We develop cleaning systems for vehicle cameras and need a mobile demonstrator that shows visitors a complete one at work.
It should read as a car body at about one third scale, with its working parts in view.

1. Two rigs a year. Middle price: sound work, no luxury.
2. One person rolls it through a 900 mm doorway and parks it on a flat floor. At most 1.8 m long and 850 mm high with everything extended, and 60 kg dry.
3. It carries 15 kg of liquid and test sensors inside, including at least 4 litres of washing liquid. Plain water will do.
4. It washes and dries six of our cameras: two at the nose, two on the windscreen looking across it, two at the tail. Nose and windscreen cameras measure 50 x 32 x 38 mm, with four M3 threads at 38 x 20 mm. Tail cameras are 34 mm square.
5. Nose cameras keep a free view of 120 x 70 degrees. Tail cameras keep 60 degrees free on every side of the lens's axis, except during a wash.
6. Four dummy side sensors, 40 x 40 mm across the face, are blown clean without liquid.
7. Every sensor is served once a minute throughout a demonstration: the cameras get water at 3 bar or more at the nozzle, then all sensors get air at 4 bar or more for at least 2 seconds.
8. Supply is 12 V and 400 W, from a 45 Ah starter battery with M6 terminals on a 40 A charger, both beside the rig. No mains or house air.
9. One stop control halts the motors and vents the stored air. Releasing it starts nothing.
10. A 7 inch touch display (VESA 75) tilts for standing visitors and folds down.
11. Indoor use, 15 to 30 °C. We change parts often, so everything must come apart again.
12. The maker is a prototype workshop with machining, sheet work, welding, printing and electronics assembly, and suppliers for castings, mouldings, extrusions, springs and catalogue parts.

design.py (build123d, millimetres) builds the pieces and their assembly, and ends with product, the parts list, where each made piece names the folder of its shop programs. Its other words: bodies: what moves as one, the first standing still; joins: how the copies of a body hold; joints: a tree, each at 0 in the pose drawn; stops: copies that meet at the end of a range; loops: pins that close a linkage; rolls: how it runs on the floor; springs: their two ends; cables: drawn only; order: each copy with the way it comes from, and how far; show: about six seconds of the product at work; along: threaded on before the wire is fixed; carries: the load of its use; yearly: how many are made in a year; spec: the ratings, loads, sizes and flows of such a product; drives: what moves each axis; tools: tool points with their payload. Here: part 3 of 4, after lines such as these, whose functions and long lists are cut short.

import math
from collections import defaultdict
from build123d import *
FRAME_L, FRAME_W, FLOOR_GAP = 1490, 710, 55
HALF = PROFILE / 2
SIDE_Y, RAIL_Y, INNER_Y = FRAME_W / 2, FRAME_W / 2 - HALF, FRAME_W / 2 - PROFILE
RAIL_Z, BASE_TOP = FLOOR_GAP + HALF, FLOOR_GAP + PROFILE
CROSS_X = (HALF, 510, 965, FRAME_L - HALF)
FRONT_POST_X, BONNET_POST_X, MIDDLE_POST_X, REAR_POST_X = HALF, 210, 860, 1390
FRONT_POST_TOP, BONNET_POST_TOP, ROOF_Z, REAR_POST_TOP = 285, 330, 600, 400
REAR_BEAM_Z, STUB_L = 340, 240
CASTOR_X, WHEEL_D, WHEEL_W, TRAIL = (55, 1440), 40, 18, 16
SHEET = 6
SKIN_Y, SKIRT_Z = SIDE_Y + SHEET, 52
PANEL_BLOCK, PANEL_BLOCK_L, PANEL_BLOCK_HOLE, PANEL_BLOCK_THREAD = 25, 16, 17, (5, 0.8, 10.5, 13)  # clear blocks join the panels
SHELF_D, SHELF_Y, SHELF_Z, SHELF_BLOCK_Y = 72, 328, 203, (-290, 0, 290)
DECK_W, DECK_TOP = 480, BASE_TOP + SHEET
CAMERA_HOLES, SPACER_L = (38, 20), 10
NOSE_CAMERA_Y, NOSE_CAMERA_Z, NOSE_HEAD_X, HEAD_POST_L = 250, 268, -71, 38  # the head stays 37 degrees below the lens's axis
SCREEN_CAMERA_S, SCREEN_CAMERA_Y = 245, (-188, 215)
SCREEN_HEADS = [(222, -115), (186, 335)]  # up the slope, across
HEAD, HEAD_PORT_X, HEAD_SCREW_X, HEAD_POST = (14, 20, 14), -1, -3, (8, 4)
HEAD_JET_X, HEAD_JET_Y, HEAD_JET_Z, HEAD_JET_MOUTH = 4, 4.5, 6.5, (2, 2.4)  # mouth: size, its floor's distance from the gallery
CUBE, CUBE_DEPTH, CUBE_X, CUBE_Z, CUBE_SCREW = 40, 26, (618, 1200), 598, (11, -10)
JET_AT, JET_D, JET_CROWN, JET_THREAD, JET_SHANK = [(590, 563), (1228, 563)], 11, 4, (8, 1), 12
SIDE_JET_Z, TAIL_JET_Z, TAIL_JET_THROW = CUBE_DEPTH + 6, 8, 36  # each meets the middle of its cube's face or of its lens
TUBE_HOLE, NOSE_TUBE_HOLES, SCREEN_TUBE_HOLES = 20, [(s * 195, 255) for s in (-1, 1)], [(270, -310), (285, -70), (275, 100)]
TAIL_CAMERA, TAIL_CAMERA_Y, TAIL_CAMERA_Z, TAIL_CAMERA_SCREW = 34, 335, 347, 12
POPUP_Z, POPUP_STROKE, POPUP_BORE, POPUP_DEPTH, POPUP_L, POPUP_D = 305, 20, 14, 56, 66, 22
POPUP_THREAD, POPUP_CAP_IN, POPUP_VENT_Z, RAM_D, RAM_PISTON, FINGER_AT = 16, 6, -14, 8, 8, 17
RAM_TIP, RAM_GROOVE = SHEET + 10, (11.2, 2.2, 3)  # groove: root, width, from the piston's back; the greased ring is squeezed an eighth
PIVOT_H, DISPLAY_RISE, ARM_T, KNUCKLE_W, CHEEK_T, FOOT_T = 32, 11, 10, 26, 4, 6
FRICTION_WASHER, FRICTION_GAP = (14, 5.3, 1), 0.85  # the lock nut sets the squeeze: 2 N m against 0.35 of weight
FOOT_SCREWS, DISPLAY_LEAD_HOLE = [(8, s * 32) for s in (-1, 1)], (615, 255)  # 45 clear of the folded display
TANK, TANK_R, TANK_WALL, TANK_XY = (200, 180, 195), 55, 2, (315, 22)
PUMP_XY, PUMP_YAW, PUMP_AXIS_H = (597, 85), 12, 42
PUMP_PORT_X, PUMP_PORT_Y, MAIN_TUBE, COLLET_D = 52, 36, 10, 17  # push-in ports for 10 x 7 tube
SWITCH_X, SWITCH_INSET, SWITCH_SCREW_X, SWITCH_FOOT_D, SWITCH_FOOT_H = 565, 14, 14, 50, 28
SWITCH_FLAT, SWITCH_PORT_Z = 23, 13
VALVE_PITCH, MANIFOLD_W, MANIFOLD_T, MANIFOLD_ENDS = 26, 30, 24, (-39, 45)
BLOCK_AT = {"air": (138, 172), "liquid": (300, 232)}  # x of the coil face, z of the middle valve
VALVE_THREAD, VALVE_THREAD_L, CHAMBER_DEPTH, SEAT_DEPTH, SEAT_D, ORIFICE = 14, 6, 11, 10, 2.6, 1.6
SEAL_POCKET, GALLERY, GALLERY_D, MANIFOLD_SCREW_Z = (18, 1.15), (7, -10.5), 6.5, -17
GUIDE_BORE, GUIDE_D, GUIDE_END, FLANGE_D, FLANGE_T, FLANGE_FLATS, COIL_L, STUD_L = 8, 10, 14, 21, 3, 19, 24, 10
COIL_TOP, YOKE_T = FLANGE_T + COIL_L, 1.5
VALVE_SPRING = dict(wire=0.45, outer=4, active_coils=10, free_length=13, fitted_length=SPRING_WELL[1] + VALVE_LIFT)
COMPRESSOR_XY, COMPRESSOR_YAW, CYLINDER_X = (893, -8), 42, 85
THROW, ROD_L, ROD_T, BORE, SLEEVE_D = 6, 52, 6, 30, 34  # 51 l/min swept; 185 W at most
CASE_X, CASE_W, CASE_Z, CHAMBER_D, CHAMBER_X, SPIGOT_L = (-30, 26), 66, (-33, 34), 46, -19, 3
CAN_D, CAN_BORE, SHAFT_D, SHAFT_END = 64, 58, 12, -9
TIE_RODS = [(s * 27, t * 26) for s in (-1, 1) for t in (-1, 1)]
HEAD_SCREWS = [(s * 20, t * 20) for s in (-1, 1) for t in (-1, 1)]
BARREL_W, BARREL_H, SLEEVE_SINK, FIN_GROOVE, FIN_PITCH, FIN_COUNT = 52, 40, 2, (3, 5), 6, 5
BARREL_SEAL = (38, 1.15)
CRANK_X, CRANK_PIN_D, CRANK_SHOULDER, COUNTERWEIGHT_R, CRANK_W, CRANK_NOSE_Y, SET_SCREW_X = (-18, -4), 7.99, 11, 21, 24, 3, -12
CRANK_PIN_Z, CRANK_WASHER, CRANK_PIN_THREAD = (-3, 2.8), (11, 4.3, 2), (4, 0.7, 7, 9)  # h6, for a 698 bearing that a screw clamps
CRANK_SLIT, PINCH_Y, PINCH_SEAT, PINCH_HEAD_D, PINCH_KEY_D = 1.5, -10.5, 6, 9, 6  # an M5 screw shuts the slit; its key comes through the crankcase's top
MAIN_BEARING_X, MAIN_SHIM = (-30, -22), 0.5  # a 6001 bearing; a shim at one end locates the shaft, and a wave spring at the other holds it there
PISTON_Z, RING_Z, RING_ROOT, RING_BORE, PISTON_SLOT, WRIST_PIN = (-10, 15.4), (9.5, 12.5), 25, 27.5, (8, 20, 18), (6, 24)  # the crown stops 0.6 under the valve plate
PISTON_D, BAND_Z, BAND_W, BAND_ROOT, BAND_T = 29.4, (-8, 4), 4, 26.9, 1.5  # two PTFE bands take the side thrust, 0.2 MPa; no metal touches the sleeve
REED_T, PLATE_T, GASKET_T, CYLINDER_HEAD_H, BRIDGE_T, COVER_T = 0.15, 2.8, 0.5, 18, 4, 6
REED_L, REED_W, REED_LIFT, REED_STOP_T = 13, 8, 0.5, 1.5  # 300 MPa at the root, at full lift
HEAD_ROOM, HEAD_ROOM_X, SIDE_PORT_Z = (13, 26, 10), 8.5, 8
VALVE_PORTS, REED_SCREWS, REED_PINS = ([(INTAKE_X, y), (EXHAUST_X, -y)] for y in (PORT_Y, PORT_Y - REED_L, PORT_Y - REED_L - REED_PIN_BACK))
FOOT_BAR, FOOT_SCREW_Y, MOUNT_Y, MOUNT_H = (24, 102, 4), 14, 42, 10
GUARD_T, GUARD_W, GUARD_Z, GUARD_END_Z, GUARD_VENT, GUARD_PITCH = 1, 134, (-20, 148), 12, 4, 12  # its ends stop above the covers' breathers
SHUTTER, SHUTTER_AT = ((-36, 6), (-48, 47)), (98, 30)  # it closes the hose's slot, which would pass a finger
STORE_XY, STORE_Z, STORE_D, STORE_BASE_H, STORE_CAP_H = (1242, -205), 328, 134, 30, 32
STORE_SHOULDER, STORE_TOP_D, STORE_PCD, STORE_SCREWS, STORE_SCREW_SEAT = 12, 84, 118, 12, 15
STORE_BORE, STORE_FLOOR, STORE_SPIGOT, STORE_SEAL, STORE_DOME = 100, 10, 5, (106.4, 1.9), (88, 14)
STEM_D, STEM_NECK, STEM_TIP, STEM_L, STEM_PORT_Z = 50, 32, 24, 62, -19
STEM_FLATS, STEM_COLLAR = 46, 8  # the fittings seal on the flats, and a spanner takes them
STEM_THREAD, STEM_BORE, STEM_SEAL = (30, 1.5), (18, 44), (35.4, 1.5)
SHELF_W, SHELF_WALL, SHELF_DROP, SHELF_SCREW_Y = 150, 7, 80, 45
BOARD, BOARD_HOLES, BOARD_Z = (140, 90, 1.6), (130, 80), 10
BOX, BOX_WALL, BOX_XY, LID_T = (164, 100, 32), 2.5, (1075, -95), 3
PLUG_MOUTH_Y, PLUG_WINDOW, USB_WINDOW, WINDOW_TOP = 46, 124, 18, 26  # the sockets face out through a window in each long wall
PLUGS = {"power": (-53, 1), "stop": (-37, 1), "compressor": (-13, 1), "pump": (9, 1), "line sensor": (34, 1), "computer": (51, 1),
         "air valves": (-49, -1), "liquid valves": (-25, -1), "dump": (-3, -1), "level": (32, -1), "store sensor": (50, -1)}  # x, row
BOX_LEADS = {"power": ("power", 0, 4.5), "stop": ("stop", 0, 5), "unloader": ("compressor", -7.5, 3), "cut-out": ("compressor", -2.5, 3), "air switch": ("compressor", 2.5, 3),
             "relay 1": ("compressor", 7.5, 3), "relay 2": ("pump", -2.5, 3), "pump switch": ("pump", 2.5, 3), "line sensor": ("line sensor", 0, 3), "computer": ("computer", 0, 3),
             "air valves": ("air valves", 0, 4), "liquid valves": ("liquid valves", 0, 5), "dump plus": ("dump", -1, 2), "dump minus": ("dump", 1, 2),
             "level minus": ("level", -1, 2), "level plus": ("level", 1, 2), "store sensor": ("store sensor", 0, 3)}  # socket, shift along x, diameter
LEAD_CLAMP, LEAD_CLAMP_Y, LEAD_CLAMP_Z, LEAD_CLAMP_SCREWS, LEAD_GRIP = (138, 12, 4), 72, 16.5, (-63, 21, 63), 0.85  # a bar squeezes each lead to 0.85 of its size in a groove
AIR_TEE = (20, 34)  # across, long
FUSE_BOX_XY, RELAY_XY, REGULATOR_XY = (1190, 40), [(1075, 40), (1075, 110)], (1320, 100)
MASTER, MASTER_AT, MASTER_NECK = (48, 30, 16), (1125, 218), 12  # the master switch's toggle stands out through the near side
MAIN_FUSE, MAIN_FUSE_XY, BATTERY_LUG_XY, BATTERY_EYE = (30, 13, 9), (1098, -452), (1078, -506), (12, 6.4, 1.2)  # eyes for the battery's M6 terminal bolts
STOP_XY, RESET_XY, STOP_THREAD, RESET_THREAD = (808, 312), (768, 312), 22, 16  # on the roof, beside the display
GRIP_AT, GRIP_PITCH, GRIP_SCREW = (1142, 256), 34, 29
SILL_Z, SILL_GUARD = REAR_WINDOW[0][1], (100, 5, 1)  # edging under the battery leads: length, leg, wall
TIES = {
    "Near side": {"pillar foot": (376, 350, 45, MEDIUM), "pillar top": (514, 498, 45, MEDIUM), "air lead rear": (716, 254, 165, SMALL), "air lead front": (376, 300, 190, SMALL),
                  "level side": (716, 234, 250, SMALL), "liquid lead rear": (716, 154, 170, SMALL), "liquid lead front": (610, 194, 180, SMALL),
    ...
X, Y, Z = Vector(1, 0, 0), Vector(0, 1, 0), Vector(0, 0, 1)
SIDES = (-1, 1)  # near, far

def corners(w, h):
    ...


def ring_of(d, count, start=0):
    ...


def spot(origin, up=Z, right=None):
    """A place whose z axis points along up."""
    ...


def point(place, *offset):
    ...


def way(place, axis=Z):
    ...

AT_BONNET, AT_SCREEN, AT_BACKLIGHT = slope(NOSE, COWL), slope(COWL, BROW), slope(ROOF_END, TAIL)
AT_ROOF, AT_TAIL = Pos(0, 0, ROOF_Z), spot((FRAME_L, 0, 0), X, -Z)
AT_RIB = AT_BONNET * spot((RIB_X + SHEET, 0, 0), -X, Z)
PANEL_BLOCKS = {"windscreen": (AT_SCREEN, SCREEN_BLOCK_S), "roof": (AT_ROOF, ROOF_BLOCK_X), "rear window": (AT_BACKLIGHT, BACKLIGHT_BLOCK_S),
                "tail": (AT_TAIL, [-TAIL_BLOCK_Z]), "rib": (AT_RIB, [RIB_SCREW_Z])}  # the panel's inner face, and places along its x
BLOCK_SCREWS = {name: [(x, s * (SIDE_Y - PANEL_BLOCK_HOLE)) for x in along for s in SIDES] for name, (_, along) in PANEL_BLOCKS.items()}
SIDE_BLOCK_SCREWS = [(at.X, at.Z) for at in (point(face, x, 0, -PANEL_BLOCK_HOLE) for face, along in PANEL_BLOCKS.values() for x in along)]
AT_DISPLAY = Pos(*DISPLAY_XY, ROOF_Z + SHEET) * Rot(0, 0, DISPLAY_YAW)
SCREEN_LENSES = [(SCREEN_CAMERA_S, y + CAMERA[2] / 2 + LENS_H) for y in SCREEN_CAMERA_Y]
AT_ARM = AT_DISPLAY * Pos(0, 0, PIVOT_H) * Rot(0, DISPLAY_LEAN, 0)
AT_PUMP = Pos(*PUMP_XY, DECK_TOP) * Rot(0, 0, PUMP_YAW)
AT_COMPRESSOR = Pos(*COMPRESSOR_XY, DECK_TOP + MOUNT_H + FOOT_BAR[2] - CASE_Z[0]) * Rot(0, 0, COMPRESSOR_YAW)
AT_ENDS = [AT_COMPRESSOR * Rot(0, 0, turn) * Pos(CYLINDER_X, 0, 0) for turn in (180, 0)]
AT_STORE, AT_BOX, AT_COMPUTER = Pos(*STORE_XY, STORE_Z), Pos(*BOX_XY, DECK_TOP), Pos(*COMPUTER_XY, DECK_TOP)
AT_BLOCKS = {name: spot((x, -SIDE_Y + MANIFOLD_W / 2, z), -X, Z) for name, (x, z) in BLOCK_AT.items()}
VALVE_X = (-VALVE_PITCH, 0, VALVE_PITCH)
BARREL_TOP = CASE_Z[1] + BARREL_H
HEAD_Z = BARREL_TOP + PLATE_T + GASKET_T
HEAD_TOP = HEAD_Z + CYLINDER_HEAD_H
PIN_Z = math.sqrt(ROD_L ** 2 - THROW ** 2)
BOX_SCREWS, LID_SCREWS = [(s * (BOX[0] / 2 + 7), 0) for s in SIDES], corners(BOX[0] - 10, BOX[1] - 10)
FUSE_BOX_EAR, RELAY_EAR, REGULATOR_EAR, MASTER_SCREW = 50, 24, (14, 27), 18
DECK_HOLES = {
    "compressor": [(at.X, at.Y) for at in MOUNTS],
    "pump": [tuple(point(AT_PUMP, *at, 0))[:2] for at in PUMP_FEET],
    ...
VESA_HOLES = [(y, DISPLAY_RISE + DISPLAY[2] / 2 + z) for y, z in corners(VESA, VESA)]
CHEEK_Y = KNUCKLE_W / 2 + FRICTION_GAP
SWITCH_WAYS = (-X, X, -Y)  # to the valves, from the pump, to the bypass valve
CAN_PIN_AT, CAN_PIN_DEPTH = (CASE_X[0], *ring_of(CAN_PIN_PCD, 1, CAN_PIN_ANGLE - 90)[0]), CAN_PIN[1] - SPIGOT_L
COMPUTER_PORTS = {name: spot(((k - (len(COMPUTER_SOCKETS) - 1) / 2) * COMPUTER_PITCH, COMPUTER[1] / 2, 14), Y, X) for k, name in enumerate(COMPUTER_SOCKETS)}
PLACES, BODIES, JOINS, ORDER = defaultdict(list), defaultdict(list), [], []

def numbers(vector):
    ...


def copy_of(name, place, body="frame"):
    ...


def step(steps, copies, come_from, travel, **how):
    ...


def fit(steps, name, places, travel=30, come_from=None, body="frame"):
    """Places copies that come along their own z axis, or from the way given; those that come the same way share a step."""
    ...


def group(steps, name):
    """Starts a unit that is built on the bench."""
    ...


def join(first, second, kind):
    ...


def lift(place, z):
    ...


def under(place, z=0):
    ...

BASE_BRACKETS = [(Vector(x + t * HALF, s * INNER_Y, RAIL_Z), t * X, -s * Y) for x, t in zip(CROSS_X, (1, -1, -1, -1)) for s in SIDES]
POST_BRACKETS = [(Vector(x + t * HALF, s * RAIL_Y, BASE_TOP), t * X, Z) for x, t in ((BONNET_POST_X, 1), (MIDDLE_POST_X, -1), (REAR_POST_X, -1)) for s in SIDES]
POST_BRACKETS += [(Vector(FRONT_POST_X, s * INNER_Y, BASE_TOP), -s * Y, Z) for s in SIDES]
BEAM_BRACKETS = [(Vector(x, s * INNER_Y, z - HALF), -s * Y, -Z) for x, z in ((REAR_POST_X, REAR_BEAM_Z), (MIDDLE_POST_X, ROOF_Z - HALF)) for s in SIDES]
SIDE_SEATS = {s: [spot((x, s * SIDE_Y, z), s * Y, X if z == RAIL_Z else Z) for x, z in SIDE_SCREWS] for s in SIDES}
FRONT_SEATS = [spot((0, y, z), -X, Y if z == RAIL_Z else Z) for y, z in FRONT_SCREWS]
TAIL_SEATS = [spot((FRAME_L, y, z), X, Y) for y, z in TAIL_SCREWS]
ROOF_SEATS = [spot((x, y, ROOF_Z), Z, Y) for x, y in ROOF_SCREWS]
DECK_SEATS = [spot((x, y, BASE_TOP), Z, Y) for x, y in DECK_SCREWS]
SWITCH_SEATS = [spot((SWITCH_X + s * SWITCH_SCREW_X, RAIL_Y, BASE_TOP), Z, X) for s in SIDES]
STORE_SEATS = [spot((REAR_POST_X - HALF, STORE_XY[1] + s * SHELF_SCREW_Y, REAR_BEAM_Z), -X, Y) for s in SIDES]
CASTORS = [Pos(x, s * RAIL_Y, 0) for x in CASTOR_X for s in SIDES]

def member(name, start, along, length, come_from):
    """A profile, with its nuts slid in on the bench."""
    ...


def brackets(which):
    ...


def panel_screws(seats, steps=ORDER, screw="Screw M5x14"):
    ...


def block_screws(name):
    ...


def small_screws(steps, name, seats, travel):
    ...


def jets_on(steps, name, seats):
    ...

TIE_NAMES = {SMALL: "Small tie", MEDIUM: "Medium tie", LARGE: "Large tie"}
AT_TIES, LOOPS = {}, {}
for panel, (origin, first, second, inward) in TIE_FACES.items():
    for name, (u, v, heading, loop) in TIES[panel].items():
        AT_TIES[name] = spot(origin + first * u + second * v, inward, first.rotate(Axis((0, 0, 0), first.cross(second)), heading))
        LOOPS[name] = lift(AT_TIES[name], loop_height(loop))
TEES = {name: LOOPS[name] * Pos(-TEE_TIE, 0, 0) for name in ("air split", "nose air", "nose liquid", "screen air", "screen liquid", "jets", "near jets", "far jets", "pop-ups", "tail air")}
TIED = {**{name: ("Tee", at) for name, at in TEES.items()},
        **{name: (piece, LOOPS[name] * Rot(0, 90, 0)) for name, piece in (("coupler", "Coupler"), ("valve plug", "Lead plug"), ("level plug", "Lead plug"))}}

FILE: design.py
def ties_on(steps, panel):
    """A tie that holds a tee, a coupler or a plug is closed round it before it is pushed into the panel."""
    for name, (*_, loop) in TIES[panel].items():
        tie = [copy_of(TIE_NAMES[loop], AT_TIES[name])]
        join(tie, [panel + "-1"], "snap")
        if name in TIED:
            bench, (piece, at) = group(steps, name), TIED[name]
            join(tie, fit(bench, piece, [at]), "tie")
            bench.append({"put": tie, "in_place": "tied"})
        step(steps, ["@" + name] if name in TIED else tie, way(AT_TIES[name]), 12)


for s in SIDES:
    member("Long rail", (0, s * RAIL_Y, RAIL_Z), X, FRAME_L, Z)
for x in CROSS_X:
    member("Cross member", (x, -INNER_Y, RAIL_Z), Y, 2 * INNER_Y, Z)
brackets(BASE_BRACKETS)
for k, at in enumerate(CASTORS, 1):
    unit = [copy_of("Castor race", at), copy_of("Braked fork" if k < 3 else "Castor fork", at, f"fork {k}"), copy_of("Castor wheel", at * Pos(TRAIL, 0, WHEEL_D / 2) * Rot(90, 0, 0), f"wheel {k}")]
    step(ORDER, unit, -Z, 20)
for name, x, top in (("Front post", FRONT_POST_X, FRONT_POST_TOP), ("Bonnet post", BONNET_POST_X, BONNET_POST_TOP), ("Middle post", MIDDLE_POST_X, ROOF_Z), ("Rear post", REAR_POST_X, REAR_POST_TOP)):
    for s in SIDES:
        member(name, (x, s * RAIL_Y, BASE_TOP), Z, top - BASE_TOP, Z)
brackets(POST_BRACKETS)
member("Cross member", (REAR_POST_X, -INNER_Y, REAR_BEAM_Z), Y, 2 * INNER_Y, X)
for s in SIDES:
    member("Roof stub", (MIDDLE_POST_X, s * INNER_Y, ROOF_Z - HALF), -s * Y, STUB_L, Z)
brackets(BEAM_BRACKETS)

# Compressor
deck = group(ORDER, "deck")
fit(deck, "Deck", [Pos(0, 0, BASE_TOP)])
INSERTS = [Pos(x, y, DECK_TOP) for unit in DECK_HOLES.values() for x, y in unit]
join(fit(deck, "Deck insert", INSERTS, 10), ["Deck-1"] * len(INSERTS), "press")
fit(deck, "Rubber mount", [Pos(x, y, DECK_TOP) for x, y in DECK_HOLES["compressor"]], 15)
compressor = group(deck, "compressor")
AT_MOTOR, SHAFT = AT_COMPRESSOR * spot((0, 0, 0), X, Z), way(AT_COMPRESSOR, X)
step(compressor, [copy_of("Magnet can", AT_MOTOR), copy_of("Armature", AT_MOTOR, "crank"), copy_of("Brush plate", AT_MOTOR)], Z, 30)
for end in AT_ENDS:  # both bearings are pressed on while both shaft ends are bare
    seat = end * spot((MAIN_BEARING_X[0], 0, 0), X, Z)
    rings = [copy_of("Main bearing inner", seat, "crank"), copy_of("Main bearing outer", seat)]
    step(compressor, rings, way(end, X), 30)
    join(rings[:1], ["Armature-1"], "press")
for k, end in enumerate(AT_ENDS, 1):
    out, across, axial = way(end, X), way(end, Y), end * spot((0, 0, 0), X, Z)
    fit(compressor, "Bearing shim" if k == 1 else "Bearing spring", [lift(axial, MAIN_BEARING_X[1])], 30)
    bench = group(compressor, f"crankcase {k}")
    case = fit(bench, "Crankcase", [end])
    join(fit(bench, "Can pin", [end * spot(CAN_PIN_AT, -X) * Pos(0, 0, -CAN_PIN_DEPTH)], 10), case, "press")
    step(compressor, [f"@crankcase {k}"], out, 40)
    bench = group(compressor, f"crank {k}")
    join(fit(bench, "Crank", [axial], body="crank"), ["Armature-1"], "clamp")
    fit(bench, "Pinch screw", [axial * spot((PINCH_SEAT, PINCH_Y, SET_SCREW_X), X)], 25, body="crank")  # left loose until the set screw has found the flat, then 8 N m
    step(compressor, [f"@crank {k}"], out, 50)
    # Set screws, pinch, crank-pin, reed, head and foot screws go in with a sealing thread locker, which is not listed as a join
    fit(compressor, "Set screw", [end * Pos(SET_SCREW_X, 0, SHAFT_D / 2 - 0.5 + 6)], 40, body="crank")
    at_pin, at_piston = end * spot((0, -THROW, 0), X, Vector(0, THROW, PIN_Z)), lift(end, PIN_Z)
    bench = group(compressor, f"piston {k}")
    rod = fit(bench, "Connecting rod", [at_pin], body=f"rod {k}")
    rings = [copy_of("Rod bearing inner", lift(at_pin, -ROD_T / 2), "crank"), copy_of("Rod bearing outer", lift(at_pin, -ROD_T / 2), f"rod {k}")]
    step(bench, rings, out, 10)
    join(rings[1:], rod, "glue")  # retaining compound, as the rod runs warm
    join(fit(bench, "Rod bush", [at_pin * Pos(ROD_L, 0, -ROD_T / 2)], 10, body=f"rod {k}"), rod, "press")
    piston = fit(bench, "Piston", [at_piston], body=f"piston {k}")
    join(fit(bench, "Wrist pin", [at_piston * spot((-WRIST_PIN[1] / 2, 0, 0), X)], body=f"piston {k}"), piston, "press")
    fit(bench, "Pin pad", [at_piston * spot((s * WRIST_PIN[1] / 2, 0, 0), s * X) for s in SIDES], 10, body=f"piston {k}")
    bench.append({"put": [copy_of("Ring energiser", lift(at_piston, sum(RING_Z) / 2), f"piston {k}")], "from": [0, 0, 1], "travel": 10})
    bench.append({"put": [copy_of("Piston ring", lift(at_piston, RING_Z[0] + 0.05), f"piston {k}")], "in_place": "opened"})
    bench.append({"put": [copy_of("Guide band", lift(at_piston, z + 0.05), f"piston {k}") for z in BAND_Z], "in_place": "opened"})
    compressor.append({"put": [f"@piston {k}"], "path": [numbers(out * ROD_T), numbers(across * THROW), numbers(Z * 60)]})
    fit(compressor, "Crank washer", [lift(at_pin, ROD_T / 2)], body="crank")
    fit(compressor, "Screw M4x8", [lift(at_pin, ROD_T / 2 + CRANK_WASHER[2])], body="crank")
    bench = group(compressor, f"cylinder {k}")
    join(fit(bench, "Sleeve", [lift(end, CASE_Z[1] - SLEEVE_SINK)]), fit(bench, "Barrel", [lift(end, CASE_Z[1])], 45), "press")
    step(compressor, [f"@cylinder {k}"], Z, 45)
    fit(compressor, "Sleeve seal", [lift(end, BARREL_TOP - BARREL_SEAL[1] / 2)], 10)
    bench = group(compressor, f"valve plate {k}")
    plate = fit(bench, "Valve plate", [lift(end, BARREL_TOP)])
    intake, exhaust = end * spot((*REED_SCREWS[0], BARREL_TOP), -Z, -X), end * spot((*REED_SCREWS[1], BARREL_TOP + PLATE_T), Z, -X)
    join(fit(bench, "Reed pin", [end * Pos(*at, BARREL_TOP - below) for at, below in zip(REED_PINS, (REED_T + REED_LIFT, 0))], 10), plate * 2, "press")
    fit(bench, "Reed", [intake, exhaust], 10)
    fit(bench, "Reed clamp", [lift(intake, REED_T), lift(exhaust, REED_T)], 10)
    fit(bench, "Reed stop", [lift(exhaust, REED_T + REED_LIFT)], 10)
    fit(bench, "Screw M3x5", [lift(intake, REED_T + REED_LIFT), lift(exhaust, REED_T + REED_LIFT + REED_STOP_T)], 10)
    step(compressor, [f"@valve plate {k}"], Z, 10)
    fit(compressor, "Head gasket", [lift(end, HEAD_Z - GASKET_T)], 10)
    fit(compressor, "Cylinder head", [lift(end, HEAD_Z)], 10)
    fit(compressor, "Crank cover", [end * spot((CASE_X[1], 0, 0), X, Y)], 10)
COVER_X = CYLINDER_X + CASE_X[1] + COVER_T
TIE_ROD_L = 2 * COVER_X + 14
fit(compressor, "Tie rod", [AT_COMPRESSOR * spot((TIE_ROD_L / 2, y, z), X) for y, z in TIE_RODS], TIE_ROD_L)
# The upper nuts leave room for the guard's ends, and are tightened on them
fit(compressor, "Lock nut M4", [AT_COMPRESSOR * spot((s * (COVER_X + (GUARD_T if z > 0 else 0)), y, z), s * X) for s in SIDES for y, z in TIE_RODS], 10)
fit(compressor, "Head bridge", [lift(AT_COMPRESSOR, HEAD_TOP)], 10)
fit(compressor, "Screw M4x75", [end * Pos(x, y, HEAD_TOP + BRIDGE_T) for end in AT_ENDS for x, y in HEAD_SCREWS], 80)
fit(compressor, "Thermal cut-out", [lift(AT_COMPRESSOR, HEAD_TOP + BRIDGE_T)], 20)
fit(compressor, "Nut M10", [under(AT_COMPRESSOR, HEAD_TOP)], 15)
fittings = fit(compressor, "Pipe fitting", [end * Pos(-HEAD_ROOM_X, 0, HEAD_TOP) for end in AT_ENDS], 15)
join(fit(compressor, "Crossover pipe", [lift(AT_COMPRESSOR, HEAD_TOP + 5)], 15) * 2, fittings, "crimp")  # a nut closes a ferrule on the pipe
INTAKES, EXHAUSTS = ([end * spot((s * HEAD_ROOM_X, s * BARREL_W / 2, HEAD_Z + SIDE_PORT_Z), s * Y) for end in AT_ENDS] for s in (1, -1))
FOOT_Z = CASE_Z[0] - FOOT_BAR[2]
fit(compressor, "Foot bar", [lift(end, FOOT_Z) for end in AT_ENDS], 10, -Z)
fit(compressor, "Screw M4x12", [under(end * Pos(0, s * FOOT_SCREW_Y, 0), FOOT_Z) for end in AT_ENDS for s in SIDES], 15)
step(deck, ["@compressor"], Z, 30)
fit(deck, "Lock nut M4", [end * Pos(0, s * MOUNT_Y, CASE_Z[0]) for end in AT_ENDS for s in SIDES], 10)
fit(deck, "Intake filter", INTAKES, 15)
fit(deck, "Unloader valve", EXHAUSTS[:1], 15)
fit(deck, "Leader end", EXHAUSTS[1:], 15)
AT_SHUTTER = AT_COMPRESSOR * spot((SHUTTER_AT[0], -GUARD_W / 2 - GUARD_T, SHUTTER_AT[1]), -Y, X)
bench = group(deck, "guard")
fit(bench, "Compressor guard", [AT_COMPRESSOR])
fit(bench, "Hose shutter", [AT_SHUTTER], 10)
fit(bench, "Screw M4x8", [lift(AT_SHUTTER, GUARD_T)], 15)
fit(bench, "Lock nut M4", [under(AT_SHUTTER, -GUARD_T)], 10)
step(deck, ["@guard"], Z, 180)


def nuts_under(steps, seats):
    fit(steps, "Washer M4", seats, 12)
    fit(steps, "Lock nut M4", [lift(at, 0.8) for at in seats], 12)


def deck_screws(which, screw="Screw M4x8", foot=3):
    fit(deck, screw, [Pos(x, y, DECK_TOP + foot) for x, y in DECK_HOLES[which]], 20)


# The rest of the deck
fit(deck, "Tank ring", [Pos(*TANK_XY, DECK_TOP)], 10)
deck_screws("ring", "Screw M4x12", SHEET)
step(deck, [copy_of("Pump", AT_PUMP), copy_of("Pump rotor", AT_PUMP, "pump rotor")], Z, 30)
deck_screws("pump", "Screw M4x16", 9)
fit(deck, "Pump hood", [AT_PUMP], 140)
deck_screws("hood")
fit(deck, "Control box", [AT_BOX])
deck_screws("box")
fit(deck, "Board", [lift(AT_BOX, BOARD_Z)], 40)
fit(deck, "Tapping screw 9.5", [AT_BOX * Pos(x, y, BOARD_Z + BOARD[2]) for x, y in corners(*BOARD_HOLES)], 40)
fit(deck, "Control lid", [lift(AT_BOX, BOX[2])])
fit(deck, "Tapping screw 13", [AT_BOX * Pos(x, y, BOX[2] + LID_T) for x, y in LID_SCREWS], 15)
fit(deck, "Lead clamp", [AT_BOX * Pos(0, s * LEAD_CLAMP_Y, LEAD_CLAMP_Z) for s in SIDES])
fit(deck, "Tapping screw 13", [AT_BOX * Pos(x, s * LEAD_CLAMP_Y, LEAD_CLAMP_Z + LEAD_CLAMP[2]) for s in SIDES for x in LEAD_CLAMP_SCREWS], 15)
fit(deck, "Fuse box", [Pos(*FUSE_BOX_XY, DECK_TOP)])
deck_screws("fuses")
fit(deck, "Relay", [Pos(x, y, DECK_TOP) for x, y in RELAY_XY])
deck_screws("relays")
fit(deck, "Computer", [AT_COMPUTER])
deck_screws("computer")
AT_REGULATOR = Pos(*REGULATOR_XY, DECK_TOP)
REGULATOR_PORTS = [AT_REGULATOR * spot(along * 20 + Z * 22, along, Z) for along in (X, -X, Y)]
AIR_TEE_RUN, AIR_TEE_BRANCH = lift(REGULATOR_PORTS[0], AIR_TEE[1]), REGULATOR_PORTS[0] * spot((AIR_TEE[0] / 2, 0, AIR_TEE[1] / 2), X, Z)
fit(deck, "Regulator", [AT_REGULATOR])
deck_screws("regulator")
fit(deck, "Air tee", REGULATOR_PORTS[:1], 15)
fit(deck, "Tube fitting", [AIR_TEE_RUN, REGULATOR_PORTS[1]], 15)
fit(deck, "Air switch", [AIR_TEE_BRANCH], 15)
fit(deck, "Line sensor", REGULATOR_PORTS[2:], 15)
ties_on(deck, "Deck")
ORDER.append({"put": ["@deck"], "path": [[0, 0, 15], [FRAME_L + 50, 0, 0]]})
panel_screws(DECK_SEATS)
AT_SWITCH_FOOT = Pos(SWITCH_X, RAIL_Y - SWITCH_INSET, BASE_TOP)
SWITCH_PORTS = [AT_SWITCH_FOOT * spot(along * SWITCH_FLAT + Z * SWITCH_PORT_Z, along) for along in SWITCH_WAYS]
bench = group(ORDER, "switch foot")
fit(bench, "Switch foot", [AT_SWITCH_FOOT])
for name, port in zip(("Stem fitting", "Hose fitting", "Bypass valve"), SWITCH_PORTS):
    fit(bench, name, [port], 12)
step(ORDER, ["@switch foot"], Z, 30)
fit(ORDER, "Screw M5x35", [lift(at, SWITCH_FOOT_H) for at in SWITCH_SEATS], 40)
fit(ORDER, "Pump switch", [lift(AT_SWITCH_FOOT, SWITCH_FOOT_H)], 15)

# Air store
store = group(ORDER, "air store")
fit(store, "Store base", [AT_STORE])
fit(store, "Store seal", [lift(AT_STORE, STORE_BASE_H - STORE_SEAL[1] / 2)], 10)
fit(store, "Store cap", [lift(AT_STORE, STORE_BASE_H)], 15)
fit(store, "Screw M5x25", [AT_STORE * Pos(x, y, STORE_BASE_H + STORE_SCREW_SEAT) for x, y in ring_of(STORE_PCD, STORE_SCREWS)], 45)
fit(store, "Gauge", [lift(AT_STORE, STORE_BASE_H + STORE_CAP_H) * Rot(0, 0, 200)], 15)
fit(store, "Stem seal", [under(AT_STORE, STEM_SEAL[1] / 2)], 10)
fit(store, "Store stem", [AT_STORE], 20, -Z)
fit(store, "Dump valve", [under(AT_STORE, -STEM_L)], 15)
fit(ORDER, "Store bracket", [AT_STORE], 20, -X)
fit(ORDER, "Washer M6", [lift(at, SHELF_WALL) for at in STORE_SEATS], 10)
fit(ORDER, "Screw M6x16", [lift(at, SHELF_WALL + 1.6) for at in STORE_SEATS], 20)
step(ORDER, ["@air store"], Z, 160)
fit(ORDER, "Screw M5x16", [under(AT_STORE * Pos(x, y, 0), -SHEET) for x, y in ring_of(STORE_PCD, 4, 45)], 20)
STEM_PORTS = {name: AT_STORE * spot(along * STEM_FLATS / 2 + Z * STEM_PORT_Z, along) for name, along in (("inlet", -X), ("outlet", Y), ("sensor", X), ("relief", -Y))}
fit(ORDER, "Outlet check valve", [STEM_PORTS["inlet"]], 12)
fit(ORDER, "Stem fitting", [STEM_PORTS["outlet"]], 12)
ORDER.append({"put": [copy_of("Store sensor", STEM_PORTS["sensor"])], "path": [[12, 0, 0], [0, 0, -100], [0, -300, 0]]})
fit(ORDER, "Relief valve", [STEM_PORTS["relief"]], 12)

# Tank
AT_TANK = Pos(*TANK_XY, DECK_TOP)
tank = fit(ORDER, "Tank", [AT_TANK], 60)
join(tank, ["Deck-1"], "rests")
AT_PROBE = AT_TANK * spot((-TANK[0] / 2, 0, TANK[2] - 25), X, -Z)
fit(ORDER, "Level probe", [AT_PROBE], 15)
fit(ORDER, "Nut M8", [under(AT_PROBE)], 10)
AT_STRAINER = AT_TANK * Pos(-45, 35, TANK_WALL)
join(fit(ORDER, "Strainer", [AT_STRAINER], 200), tank, "rests")

# Sides, with what they carry
AT_VALVES = [AT_BLOCKS[name] * Pos(x, 0, 0) for name in BLOCK_AT for x in VALVE_X]
INLETS = {name: at * spot((MANIFOLD_ENDS[1], *GALLERY), X) for name, at in AT_BLOCKS.items()}
OUTLETS = {name: [under(at * Pos(x, 0, 0), -MANIFOLD_T) for x in VALVE_X] for name, at in AT_BLOCKS.items()}
AT_JETS = {s: [spot((x, s * SKIN_Y, z), s * Y, Vector(cube - x, 0, CUBE_Z - z)) for (x, z), cube in zip(JET_AT, CUBE_X)] for s in SIDES}
AT_MASTER = spot((MASTER_AT[0], -SIDE_Y, MASTER_AT[1]), Y, X)
AT_GRIP = spot((GRIP_AT[0], -SIDE_Y, GRIP_AT[1]), Y, X)

for s, name in zip(SIDES, ("Near side", "Far side")):
    side = group(ORDER, name)
    panel = fit(side, name, [spot((0, SHEET / 2 + s * (SIDE_Y + SHEET / 2), 0), -Y, X)])
    wing, ledge = (fit(side, piece, [lift(AT_BONNET, z) if s > 0 else under(AT_BONNET, z + SHEET)], 20, -s * Y) for piece, z in (("Wing", 0), ("Ledge", -SHEET)))
    join(wing + ledge * 2, panel + wing + panel, "glue")
    fit(side, "Panel block", [face * spot((x - s * PANEL_BLOCK_L / 2, s * SIDE_Y, 0), s * X, -s * Y) for face, along in PANEL_BLOCKS.values() for x in along], 10, -s * Y)
    panel_screws([spot((x, s * SIDE_Y, z), s * Y) for x, z in SIDE_BLOCK_SCREWS], side, "Block screw")
    fit(side, "Sensor cube", [spot((x, s * SKIN_Y, CUBE_Z), s * Y, -s * X) for x in CUBE_X], 10)
    small_screws(side, "Tapping screw 13", [spot((x + t * CUBE_SCREW[0], s * SIDE_Y, CUBE_Z + CUBE_SCREW[1]), -s * Y) for x in CUBE_X for t in SIDES], 18)
    jets_on(side, "Air jet", AT_JETS[s])
    if s < 0:
        for n, (medium, at) in enumerate(AT_BLOCKS.items()):
            bench, valves = group(side, f"{medium} block"), AT_VALVES[3 * n:3 * n + 3]
            fit(bench, "Manifold", [at])
            for k, valve in enumerate(valves, 3 * n + 1):
                core = group(bench, f"plunger {k}")
                plunger = fit(core, "Plunger", [valve], body=f"plunger {k}")
                join(fit(core, "Plunger tip", [lift(valve, -SEAT_DEPTH)], 10, -way(valve), f"plunger {k}"), plunger, "glue")
                step(bench, [f"@plunger {k}"], way(valve), 20)
            fit(bench, "Valve spring", [lift(valve, GUIDE_END - VALVE_SPRING["fitted_length"]) for valve in valves], 15)
            fit(bench, "Valve seal", [lift(valve, -SEAL_POCKET[1] / 2) for valve in valves], 20)
            fit(bench, "Guide tube", valves, 25)
            coils = fit(bench, "Coil", [lift(valve, FLANGE_T) for valve in valves], 35)
            fit(bench, "Lock nut M5", [lift(valve, COIL_TOP) for valve in valves], 10)
            join(fit(bench, "Coil plug", [lift(at, FLANGE_T)], 12, Y) * 3, coils, "press")  # its sprung contacts grip the coils' blades
            fit(bench, "Outlet fitting", OUTLETS[medium], 10)
            fit(bench, "Inlet fitting", [INLETS[medium]], 12)
            step(side, [f"@{medium} block"], Y, 20)
        fit(side, "Master switch", [AT_MASTER], 30)
        join(fit(side, "Sill guard", [Pos(GRIP_AT[0], -SIDE_Y - SHEET / 2, SILL_Z)], 10), panel, "clamp")
        fit(side, "Cord grip", [AT_GRIP], 10)
        small_screws(side, "Tapping screw 13", [under(AT_GRIP * Pos(t * GRIP_SCREW, 0, 0), -SHEET) for t in SIDES], 18)
        fit(side, "Screw M4x12", [spot((x - MANIFOLD_SCREW_Z, -SKIN_Y, z + t * VALVE_PITCH), -Y) for x, z in BLOCK_AT.values() for t in SIDES]
            + [under(AT_MASTER * Pos(t * MASTER_SCREW, 0, 0), -SHEET) for t in SIDES], 18)
    ties_on(side, name)
    step(ORDER, ["@" + name], s * Y, 60)
    panel_screws(SIDE_SEATS[s])
fit(ORDER, "Cowl rib", [AT_RIB], 50, way(AT_BONNET))
for s, (x, y) in zip(SIDES, BLOCK_SCREWS["rib"]):  # under the ledge, from the bonnet's opening
    for name, z in (("Nylon washer", SHEET), ("Block screw", SHEET + 1)):
        ORDER.append({"put": [copy_of(name, AT_RIB * Pos(x, y, z))], "path": [numbers(way(AT_RIB) * 25), numbers(-s * Y * 150), numbers(Z * 100)]})


def camera_on(steps, name, seats):
    """A camera on four spacers; a seat lies on the panel's outer face."""
    feet = [at * Pos(x, y, 0) for at in seats for x, y in corners(*CAMERA_HOLES)]
    fit(steps, "Camera spacer", feet, 10)
    fit(steps, name, [lift(at, SPACER_L) for at in seats], 10)
    small_screws(steps, "Screw M3x22", [under(at, -SHEET) for at in feet], 25)


def head_side(head, side):
    """Liquid enters on side -1, air on side 1."""
    return head * spot((HEAD_PORT_X, side * HEAD[1] / 2, HEAD_JET_Z), side * Y, X)


def head_on(steps, names, seats, screw, grip):
    for name, at in zip(names, seats):
        bench = group(steps, label := f"{name} {len(PLACES[name]) + 1}")
        head = fit(bench, name, [at])
        fit(bench, "Nut M3", [at * Pos(HEAD_SCREW_X, 0, 2)], 12, -way(at, X))
        join(fit(bench, "Check valve", [head_side(at, t) for t in SIDES], 10), head * 2, "glue")
        step(steps, ["@" + label], way(at), 10)
    small_screws(steps, screw, [under(at * Pos(HEAD_SCREW_X, 0, 0), -grip) for at in seats], grip + 10)


# Nose
nose = group(ORDER, "nose")
fit(nose, "Front panel", [spot((-SHEET, 0, 0), X, Y)])
fit(nose, "Grommet", [spot((0, y, z), -X) for y, z in NOSE_TUBE_HOLES], 12)
fit(nose, "Grommet", [spot((0, s * NOSE_CAMERA_Y, NOSE_CAMERA_Z), -X) for s in SIDES], 12)
fit(nose, "Panel block", [spot((-SHEET, y + PANEL_BLOCK_L / 2, SHELF_Z - SHEET), -Y, -X) for y in SHELF_BLOCK_Y], 10, -X)
panel_screws([spot((-SHEET, y, SHELF_Z - SHEET - PANEL_BLOCK_HOLE), X) for y in SHELF_BLOCK_Y], nose, "Block screw")
fit(nose, "Nose shelf", [Pos(0, 0, SHELF_Z - SHEET)], 10)
panel_screws([spot((-SHEET - PANEL_BLOCK_HOLE, y, SHELF_Z - SHEET), Z) for y in SHELF_BLOCK_Y], nose, "Block screw")
AT_NOSE_CAMERAS = [spot((-SHEET, s * NOSE_CAMERA_Y, NOSE_CAMERA_Z), -X, Y) for s in SIDES]
camera_on(nose, "Nose camera", AT_NOSE_CAMERAS)
AT_NOSE_HEADS = [Pos(NOSE_HEAD_X - HEAD_SCREW_X, s * NOSE_CAMERA_Y, SHELF_Z + HEAD_POST_L) for s in SIDES]
fit(nose, "Head post", [at * Pos(HEAD_SCREW_X, 0, -HEAD_POST_L) for at in AT_NOSE_HEADS], 10)
head_on(nose, ["Nose head"] * 2, AT_NOSE_HEADS, "Screw M3x50", SHEET + HEAD_POST_L)
ties_on(nose, "Front panel")
step(ORDER, ["@nose"], -X, 40)
panel_screws(FRONT_SEATS)

# Tail
tail = group(ORDER, "tail")
fit(tail, "Tail panel", [spot((FRAME_L, 0, 0), X, Y)])
AT_TAIL_CAMERAS, AT_POPUPS = ([spot((FRAME_L, s * TAIL_CAMERA_Y, z), X, Y) for s in SIDES] for z in (TAIL_CAMERA_Z, POPUP_Z))
fit(tail, "Tail camera", AT_TAIL_CAMERAS, 15, -X)
small_screws(tail, "Screw M3x12", [at * Pos(t * TAIL_CAMERA_SCREW, t * TAIL_CAMERA_SCREW, SHEET) for at in AT_TAIL_CAMERAS for t in SIDES], 15)
AT_ELBOWS = [under(at, -POPUP_L) * Rot(0, 0, 90 + s * 90) for s, at in zip(SIDES, AT_POPUPS)]
for k, (at, elbow) in enumerate(zip(AT_POPUPS, AT_ELBOWS), 1):
    bench = group(tail, f"pop-up {k}")
    ram = fit(bench, "Popup ram", [at], body=f"pop-up {k}")
    bench.append({"put": [copy_of("Ram seal", lift(at, RAM_GROOVE[2] + RAM_GROOVE[1] / 2 - POPUP_DEPTH), f"pop-up {k}")], "from": [-1, 0, 0], "travel": 10})
    fit(bench, "Popup barrel", [at], 60, -X)
    fit(bench, "Popup spring", [lift(at, RAM_PISTON - POPUP_DEPTH)], 65)
    fit(bench, "Elbow", [elbow], 10)
    step(tail, [f"@pop-up {k}"], -X, 25)
    fit(tail, "Popup cap", [at], 25)
    join(fit(tail, "Popup head", [at], 35, body=f"pop-up {k}"), ram, "glue")
AT_TAIL_JETS = [spot((FRAME_L + SHEET, s * (TAIL_CAMERA_Y - TAIL_JET_THROW), TAIL_CAMERA_Z), X, s * Y) for s in SIDES]
jets_on(tail, "Tail jet", AT_TAIL_JETS)
ties_on(tail, "Tail panel")
step(ORDER, ["@tail"], X, 100)
panel_screws(TAIL_SEATS)
block_screws("tail")
fit(ORDER, "Rear window", [AT_BACKLIGHT], 20)
block_screws("rear window")

# Roof and display
roof = group(ORDER, "roof")
fit(roof, "Roof", [AT_ROOF])
AT_STOP, AT_RESET = (AT_ROOF * Pos(x, y, SHEET) for x, y in (STOP_XY, RESET_XY))
for at, button, nut in ((AT_STOP, "Stop button", "Nut M22"), (AT_RESET, "Reset button", "Nut M16")):
    fit(roof, button, [at], 50)
    fit(roof, nut, [under(at, -SHEET)], 45)
fit(roof, "Display foot", [AT_DISPLAY], 10)
fit(roof, "Large grommet", [Pos(*DISPLAY_LEAD_HOLE, ROOF_Z)], 12)
fit(roof, "Screw M4x20", [AT_DISPLAY * Pos(x, y, FOOT_T) for x, y in FOOT_SCREWS], 25)
nuts_under(roof, [under(AT_DISPLAY * Pos(x, y, 0), -SHEET) for x, y in FOOT_SCREWS])
fit(roof, "Display arm", [AT_ARM], 30, -way(AT_ARM, X), "display")
AT_PIVOT = AT_DISPLAY * spot((0, 0, PIVOT_H), Y, X)
fit(roof, "Friction washer", [lift(AT_PIVOT, (s * (KNUCKLE_W + FRICTION_GAP) - FRICTION_WASHER[2]) / 2) for s in SIDES], 20, -way(AT_ARM, X))
fit(roof, "Screw M5x45", [under(AT_PIVOT, -CHEEK_Y - CHEEK_T)], 50)
fit(roof, "Lock nut M5", [lift(AT_PIVOT, CHEEK_Y + CHEEK_T)], 10)
fit(roof, "Display plate", [AT_ARM * spot((-ARM_T / 2 - SHEET, 0, 0), X, Y)], 10, -way(AT_ARM, X), "display")
step(roof, [copy_of("Display", AT_ARM, "display"), copy_of("Display glass", AT_ARM, "display")], -way(AT_ARM, X), 10)
fit(roof, "Screw M4x20", [AT_ARM * spot((ARM_T / 2 - 2, y, z), X) for y, z in VESA_HOLES], 22, body="display")
ties_on(roof, "Roof")
step(ORDER, ["@roof"], Z, 50)
panel_screws(ROOF_SEATS)
block_screws("roof")

# Windscreen and bonnet
screen = group(ORDER, "windscreen")
fit(screen, "Windscreen", [AT_SCREEN])
fit(screen, "Grommet", [AT_SCREEN * Pos(along, y, 0) for along, y in SCREEN_TUBE_HOLES], 12)
AT_SCREEN_CAMERAS = [AT_SCREEN * Pos(SCREEN_CAMERA_S, y, SHEET) for y in SCREEN_CAMERA_Y]
camera_on(screen, "Screen camera", AT_SCREEN_CAMERAS)
AT_SCREEN_HEADS = [AT_SCREEN * Pos(along, y, SHEET) * Rot(0, 0, math.degrees(math.atan2(lens[1] - y, lens[0] - along))) * Pos(-HEAD_SCREW_X, 0, 0)
                   for (along, y), lens in zip(SCREEN_HEADS, SCREEN_LENSES)]
head_on(screen, ["Near head", "Far head"], AT_SCREEN_HEADS, "Screw M3x12", SHEET)
step(ORDER, ["@windscreen"], way(AT_SCREEN), 30)
block_screws("windscreen")
join(fit(ORDER, "Bonnet", [AT_BONNET], 30) * 3, ["Ledge-1", "Ledge-2", "Cowl rib-1"], "rests")

AT_MAIN_FUSE, AT_BATTERY_LUG = Pos(MAIN_FUSE_XY) * Rot(0, 0, -100), Pos(BATTERY_LUG_XY) * Rot(0, 0, -60)
fit(ORDER, "Main fuse", [AT_MAIN_FUSE])
fit(ORDER, "Battery lug", [AT_BATTERY_LUG])

# Tubes and wires. Tubes are listed as cables, and a lead with several cores as one
CABLES = []
CLEAR, DARK, RED, GREEN, YELLOW = "#eadfd6 plastic", "black rubber", "#c4262e plastic", "#2f6b55 plastic", "#d9cc4e plastic"


def cable(d, finish, *legs, end_on="frame"):
    """A run through corner points, each corner rounded as widely as its neighbours allow."""
    path = [Vector(p) for leg in legs for p in (leg if isinstance(leg, list) else [leg])]
    spans = [b - a for a, b in zip(path, path[1:])]
    room = [span.length / (1 if k in (0, len(spans) - 1) else 2) for k, span in enumerate(spans)]
    marks = [(path[0], spans[0])]
    for k, corner in enumerate(path[1:-1]):
        reach = min(room[k], room[k + 1])
        marks += [(corner - spans[k].normalized() * reach, spans[k]), (corner + spans[k + 1].normalized() * reach, spans[k + 1])]
    marks = [mark for mark, following in zip(marks, marks[1:] + [(path[-1], None)]) if (following[0] - mark[0]).length > 3 or mark is marks[0]]
    marks = marks[:1] + [mark for mark in marks[1:] if (mark[0] - path[0]).length > 3]
    through = [["frame", numbers(at), numbers(along.normalized())] for at, along in marks] + [[end_on, numbers(path[-1]), numbers(spans[-1].normalized())]]
    CABLES.append({"d": d, "finish": finish, "through": through})


def out_of(place, start, length, axis=Z):
    return [point(place, *axis * start), point(place, *axis * (start + length))]


def into(*port, **how):
    return out_of(*port, **how)[::-1]


def branch(name, length=25):
    return out_of(TEES[name], 15, length)


def arm(name, side, length=25):
    return out_of(TEES[name], 15, length, side * X)


def head_port(head, side, length):
    return into(head_side(head, side), 15, length)


def through_screen(k, du, dv, inside=28, outside=34):
    along, y = SCREEN_TUBE_HOLES[k]
    return [point(AT_SCREEN, along + du, y + dv, z) for z in (-inside, SHEET + outside)]


def plug(lead, out=15, rise=None):
    """Out of a socket of the board, through the box's window and under the clamp bar; then up, if it rises."""
    name, shift, d = BOX_LEADS[lead]
    (x, row), edge = PLUGS[name], LEAD_CLAMP_Y + LEAD_CLAMP[1] / 2
    run = [point(AT_BOX, x + shift, row * y, LEAD_CLAMP_Z + (0.5 - LEAD_GRIP) * d) for y in (PLUG_MOUTH_Y - 4, edge - out, edge + out)]
    return run + [run[-1] + Z * rise] if rise else run


def socket(name, out):
    return out_of(AT_COMPUTER * COMPUTER_PORTS[name], 8, out)


def tied(name, across=0, up=0):
    """Through a tie along its heading, off the loop's middle where leads share it."""
    return [point(LOOPS[name], s * 18, across, up) for s in SIDES]


def in_line(name, side, length=30, across=0):
    """Out of the plug or coupler in a tie: toward the nose on side -1, toward the tail on side 1."""
    return out_of(LOOPS[name] * Pos(0, across, 0), 12, length, side * X)


def hank(name, reach, width):
    """Spare lead, laid to and fro through one tie."""
    bight = lambda s: [point(LOOPS[name], s * x, y, 0) for x, y in ((reach, 0), (reach, width), (reach - 30, width))][::s]
    side = math.copysign(2.4, width)
    return tied(name, -side / 2, -2.1) + bight(1) + tied(name, side)[::-1] + bight(-1) + tied(name, -side / 2, 2.1)


def gripped(side, below):
    """Over the sill and down through the cord grip."""
    return [point(AT_GRIP, side * GRIP_PITCH / 2, -z, off) for z, off in ((47, 12), (8, 1.8), (-8, 1.8), (-below, 1.8))]


def fuse_way(k, side, length=25):
    return out_of(Pos(FUSE_BOX_XY[0] + 16 * (k - 1.5), FUSE_BOX_XY[1], DECK_TOP + 18), 31, length, side * Y)


def relay_pin(k, x, y, length):
    return out_of(Pos(RELAY_XY[k][0] + x, RELAY_XY[k][1] + y, DECK_TOP), 44, length)


def run_of(names, across, up):
    return [at for name in names for at in tied(name, across, up)]


NEAR_EDGE, PILLAR, FAR_POST, AISLE = ["near 1", "near 2", "near 3", "near 4"], ["pillar foot", "pillar top"], ["far post low", "far post high"], ["aisle", "corner"]

# Liquid, which is plain water, as alcohol crazes acrylic: tank, pump, switch foot, valve block. What the jets don't take returns by the bypass valve
PUMP_PORTS = AT_PUMP * Pos(0, PUMP_PORT_Y, PUMP_AXIS_H)
cable(MAIN_TUBE, CLEAR, out_of(AT_STRAINER, 17, 215), (445, 85, 325), into(PUMP_PORTS, PUMP_PORT_X, 95, axis=-X), point(PUMP_PORTS, 15 - PUMP_PORT_X, 0, 0))
cable(MAIN_TUBE, CLEAR, out_of(PUMP_PORTS, PUMP_PORT_X - 15, 100, X), into(SWITCH_PORTS[1], 22, 110))
cable(MAIN_TUBE, CLEAR, out_of(SWITCH_PORTS[2], 52, 45), (540, 205, 330), (370, 60, 330), (370, 60, 150))
cable(6, CLEAR, out_of(SWITCH_PORTS[0], 18, 49), (470, 200, 110), tied("liquid main"), (470, -200, 110), (410, -280, 290), (365, -295, 335), into(INLETS["liquid"], 12, 46))
# Air: compressor, braided PTFE leader hose in a black glass-silicone heat sleeve, check valve, store, pressure switch, regulator, valve block.
# No lead passes over the hot hose, and those under it are clamped or tied down at the deck.
cable(12, DARK, out_of(EXHAUSTS[1], 28, 60), (1110, -190, 260), into(STEM_PORTS["inlet"], 42, 45))
cable(6, CLEAR, out_of(STEM_PORTS["outlet"], 18, 60), (1430, 20, 150), into(AIR_TEE_RUN, 15, 40))
cable(6, CLEAR, out_of(REGULATOR_PORTS[1], 15, 24), (1268, -228, 100), run_of(NEAR_EDGE, -2.5, 0)[::-1], (250, -255, 115), (175, -270, 270), into(INLETS["air"], 12, 45))
# Nose: one tube goes straight to the head's inner side, the other loops over the camera to its outer side. Air valve 1 dries the nose and the tail
cable(4, CLEAR, out_of(OUTLETS["air"][0], 10, 14), branch("air split", 32)[::-1])
cable(4, CLEAR, arm("air split", -1, 40), branch("nose air", 60)[::-1])
cable(4, CLEAR, out_of(OUTLETS["liquid"][1], 10, 35), (360, -240, 240), (170, -130, 245), branch("nose liquid", 60)[::-1])
for s, head, (y, z) in zip(SIDES, AT_NOSE_HEADS, NOSE_TUBE_HOLES):
    inner, outer = ("nose air", "nose liquid")[::-s]
    top, reach = (415, -80) if s < 0 else (325, -50)
    cable(4, CLEAR, arm(inner, s, 14), (45, y - s * 35, z - 15), (45, y, z - 4), (-30, y, z - 4), head_port(head, -s, 28))
    cable(4, CLEAR, arm(outer, s, 14), (65, y - s * 40, z + 3), (65, y, z + 3), (-50, y, z + 3), (reach, y + s * 20, top), (reach, y + s * 100, top), head_port(head, s, 20))
# Windscreen
cable(4, CLEAR, out_of(OUTLETS["air"][1], 10, 14), (186, -285, 172), (300, -300, 290), run_of(PILLAR, -2.1, 1.2), (570, -320, 520), (640, -200, 520), branch("screen air", 45)[::-1])
cable(4, CLEAR, out_of(OUTLETS["liquid"][2], 10, 18), (345, -349, 310), run_of(PILLAR, 0, -2.4), (590, -345, 530), (665, -270, 530), branch("screen liquid", 40)[::-1])
NEAR_HEAD, FAR_HEAD = AT_SCREEN_HEADS
cable(4, CLEAR, arm("screen air", -1), through_screen(1, 0, 0, outside=100), point(AT_SCREEN, 300, -30, 100), head_port(NEAR_HEAD, 1, 40))
cable(4, CLEAR, arm("screen liquid", -1, 90), through_screen(0, -4, 0), point(AT_SCREEN, 225, -200, 75), head_port(NEAR_HEAD, -1, 30))
cable(4, CLEAR, arm("screen air", 1, 80), through_screen(2, 3.5, -3, outside=34), point(AT_SCREEN, 280, 140, 60), point(AT_SCREEN, 275, 320, 45), head_port(FAR_HEAD, 1, 32))
cable(4, CLEAR, arm("screen liquid", 1, 250), through_screen(2, -4, -3, 36, 60), point(AT_SCREEN, 150, 240, 60), head_port(FAR_HEAD, -1, 28))
# Side jets: the cubes get air alone, against dust and drops
cable(4, CLEAR, out_of(OUTLETS["air"][2], 10, 14), (186, -295, 198), (310, -306, 285), run_of(PILLAR, 2.1, 1.2), (580, -330, 512), (730, -290, 515), branch("jets", 50)[::-1])
cable(4, DARK, arm("jets", -1, 25), branch("near jets", 35)[::-1])
cable(4, DARK, arm("jets", 1, 30), tied("jet tube"), (715, 220, 550), branch("far jets", 45)[::-1])
for s, name, y in zip(SIDES, ("near", "far"), (-314, 285)):
    cable(4, DARK, arm(f"{name} jets", -1, 20), (630, s * 320, 560), into(AT_JETS[s][0], JET_SHANK + 10, 19, axis=-Z))
    cable(4, DARK, arm(f"{name} jets", 1, 25), (800, y, 522), (900, y, 522), tied(f"{name} jet tube"), (1170, s * 320, 550), into(AT_JETS[s][1], JET_SHANK + 10, 28, axis=-Z))
# Tail: pop-up nozzles and air jets
cable(4, CLEAR, out_of(OUTLETS["liquid"][0], 10, 45), (480, -325, 205), in_line("coupler", -1, 40)[::-1])
cable(4, CLEAR, in_line("coupler", 1, 50), (800, -300, 225), (930, -222, 115), run_of(NEAR_EDGE[2:], 1.6, 3), (1270, -224, 113), (1420, -225, 130), (1430, 0, 160), branch("pop-ups", 35)[::-1])
cable(4, CLEAR, arm("air split", 1), run_of(NEAR_EDGE, 1.6, -3), (1265, -226, 93), (1435, -235, 115), (1445, -60, 200), branch("tail air", 25)[::-1])
for s, elbow, jet in zip(SIDES, AT_ELBOWS, AT_TAIL_JETS):
    cable(4, DARK, arm("pop-ups", s, 80), into(lift(elbow, 8), 14, 70, axis=X))
    cable(4, CLEAR, arm("tail air", s, 80), (1450, s * 240, TAIL_CAMERA_Z), into(jet, JET_SHANK + 10, 24, axis=-Z))

# Rails: as in a car, the source is a 12 V 45 Ah starter battery, which a 40 A bench supply keeps charged; both stand outside, on the red and black leads (6 mm2).
# The 40 A main fuse bolts onto the battery's plus terminal, so no lead lies ahead of it. The master switch in the near side makes everything in the rig dead.
# Battery, main fuse, leads and switch have 18 milliohms: the compressor's start (80 A for 0.05 s) lowers the rail by 1.4 V, the pump's (21 A) by 0.4 V.
# From the master switch to the fuse box and its minus bar:
#   30 A way: relay 1, compressor motor (20 A, 4 mm2).   10 A way: relay 2, pump (7 A, yellow and green, 1.5 mm2).
#   5 A way: the computer (2.3 A). It feeds the display and the six cameras, finds dirt in their video, and asks the board for a wash over the serial lead.
#   7.5 A way: the board's power plug, which feeds two rails:
#     through a 1 A fuse, a diode and a hold-up capacitor, the logic (0.1 A): the module, both pressure sensors and the level probe;
#     through the stop button and the board's self-holding relay, the valve rail (4.9 A with all on): six coils (0.67 A each), dump valve, unloader and the relay coils.
# Relay 1's coil and the unloader lie in series with the air switch (store pressure) and the thermal cut-out, so the heads are vented whenever the motor is off.
# The air valves open in turn, 3 s each and once a minute. Each draws 0.5 l/s, about what the compressor returns, so it runs under its rated quarter of the time.
# Relay 2's coil lies in series with the pump switch, which backs up the bypass valve.
# The stop button drops both motors, shuts the six valves and lets the dump valve vent the store; the rail stays dead until the reset button is pressed,
# and the module, which reads the rail, then waits for a start on the display.
cable(4, RED, out_of(lift(AT_MAIN_FUSE, MAIN_FUSE[2] / 2), 0, 28, -X), (1136, -398, 85), (1200, -392, 160), (1195, -390, 235), (1140, -388, 303), gripped(-1, 23))
cable(4, DARK, out_of(lift(AT_BATTERY_LUG, 2.5), 0, 42, -X), (1078, -415, 10), (1110, -392, 110), (1205, -384, 165), (1185, -384, 245), (1162, -388, 303), gripped(1, 36),
      (1170, -320, 212), (1214, -220, 150), tied("feed", -2.2), fuse_way(3, -1)[::-1])
cable(4, RED, out_of(lift(AT_MASTER, MASTER[2] / 2), MASTER[0] / 2, 30, -X), (1075, -295, 200), (1195, -220, 145), tied("feed", 2.2), fuse_way(2, -1)[::-1])
cable(3.5, RED, fuse_way(0, 1, 20), (1140, 80, 165), relay_pin(0, 8, 0, 30)[::-1])
cable(3, RED, fuse_way(1, 1, 45), (1140, 120, 170), relay_pin(1, 8, 0, 35)[::-1])
BRUSHES = [AT_MOTOR * Pos(x, 0, 40) for x in (2.5, -2.5)]
cable(3.5, RED, relay_pin(0, -8, 0, 16), (1035, 15, 148), (1005, -40, 143), into(BRUSHES[0], 26, 50, axis=Y))
cable(3.5, DARK, fuse_way(0, -1, 22), (1140, -36, 125), (1010, -38, 125), (985, -48, 134), into(BRUSHES[1], 26, 45, axis=Y))
PUMP_LEADS = [AT_PUMP * Pos(0, -25 + y, 60) for y in (-2.5, 2.5)]
cable(3.5, YELLOW, relay_pin(1, -8, 0, 30), (1000, 165, 150), tied("pump leads", 2), (770, 45, 125), into(PUMP_LEADS[0], 21.5, 85, axis=X))
cable(3.5, GREEN, fuse_way(3, 1, 70), (1150, 150, 150), (1000, 175, 145), tied("pump leads", -2), (770, 56, 130), into(PUMP_LEADS[1], 29, 78, axis=X))
cable(4.5, DARK, plug("power", rise=32), (1045, -55, 136), (1180, -55, 136), fuse_way(1, -1, 35)[::-1])
cable(4, DARK, fuse_way(2, 1, 50), (1220, 200, 115), (1215, 275, 105), socket("power", 37)[::-1])
cable(3, DARK, plug("computer"), tied("signals", 1.5), (1125, 148, 97), (1198, 150, 97), (1198, 262, 105), socket("board", 24)[::-1])
cable(5, RED, plug("stop"), (1030, 25, 106), run_of(AISLE, 0, 2), (960, 200, 120), (895, 340, 135), run_of(FAR_POST, 2.6, -1.4), (888, 312, 480), into(AT_STOP, 42, 80, axis=-Z))
for s, colour in zip(SIDES, (RED, DARK)):
    cable(2, colour, out_of(AT_STOP * Pos(-6, 3 * s, 0), 42, 20, -Z), into(AT_RESET * Pos(0, 3 * s, 0), 30, 32, axis=-Z))
cable(3, DARK, plug("relay 1", 18, 46), relay_pin(0, 0, -8, 17)[::-1])
# The leads of cut-out and unloader go round the compressor on the deck, and rise on the side away from the hose
cable(3, DARK, plug("cut-out", 20), run_of(AISLE, 0, -3), (935, 140, 97), tied("compressor", 1.5), point(AT_COMPRESSOR, 0, 85, -40), into(lift(AT_COMPRESSOR, HEAD_TOP + BRIDGE_T + 6), 16, 60, axis=Y))

cable(3, DARK, plug("unloader"), run_of(AISLE, 2.7, -1.2), (935, 146, 101), tied("compressor", -1.5), point(AT_COMPRESSOR, -60, 95, -35), into(EXHAUSTS[0], 38, 30))
cable(3, DARK, plug("air switch", 12, 34), (1110, -22, 142), (1240, -22, 125), tied("air switch"), (1357, 55, 120), (1357, 60, 200), into(AIR_TEE_BRANCH, 45, 32))
cable(3, DARK, plug("relay 2", 12, 40), (1100, 40, 180), relay_pin(1, 0, -8, 45)[::-1])
cable(3, DARK, plug("pump switch", 25), (1050, 22, 99), run_of(AISLE, -2.7, -1.2), (965, 215, 106), tied("far 3", 0, 2.8), (700, 295, 150), (600, 326, 230), into(lift(AT_SWITCH_FOOT, SWITCH_FOOT_H), 78, 35))
for s, colour, pole in zip(SIDES, (RED, DARK), ("plus", "minus")):
    cable(2, colour, plug(f"dump {pole}", 12 - s, 35), (1165, -195 + 1.5 * s, 175), into(under(AT_STORE * Pos(0, 1.5 * s, 0), -STEM_L - 50), 10, 35, axis=-X))
cable(3, DARK, plug("store sensor"), (1255, -178, 112), tied("store sensor"), (1350, -180, 105), into(STEM_PORTS["sensor"], 40, 40))
cable(3, DARK, plug("line sensor"), (1116, 50, 112), tied("signals", -1.5), (1130, 140, 96), (1260, 140, 96), (1285, 190, 110), into(REGULATOR_PORTS[2], 40, 30))
for s, colour, pole in zip(SIDES, (DARK, RED), ("minus", "plus")):
    slack = [(x + 2 * s, -335 + s, z - 2 * s) for x, z in ((705, 120), (620, 92))]
    cable(2, colour, plug(f"level {pole}", 28 + s), (1040, -215, 150 + 2 * s), (760, -270, 295 + 2 * s), (730, -325, 268 + 2 * s), tied("level side", 1.2 * s), slack, in_line("level plug", 1, across=1.2 * s)[::-1])
    cable(2, colour, in_line("level plug", -1, across=1.2 * s), (415 + 3 * s, -335 + 2 * s, 185), (390, -220, 130 + 2 * s), tied("level deck", 1.2 * s), (150 - 3 * s, -50, 130), (150 - 3 * s, 22, 220),
          into(AT_PROBE * Pos(0, 1.5 * s, 0), 5, 40, axis=-Z))
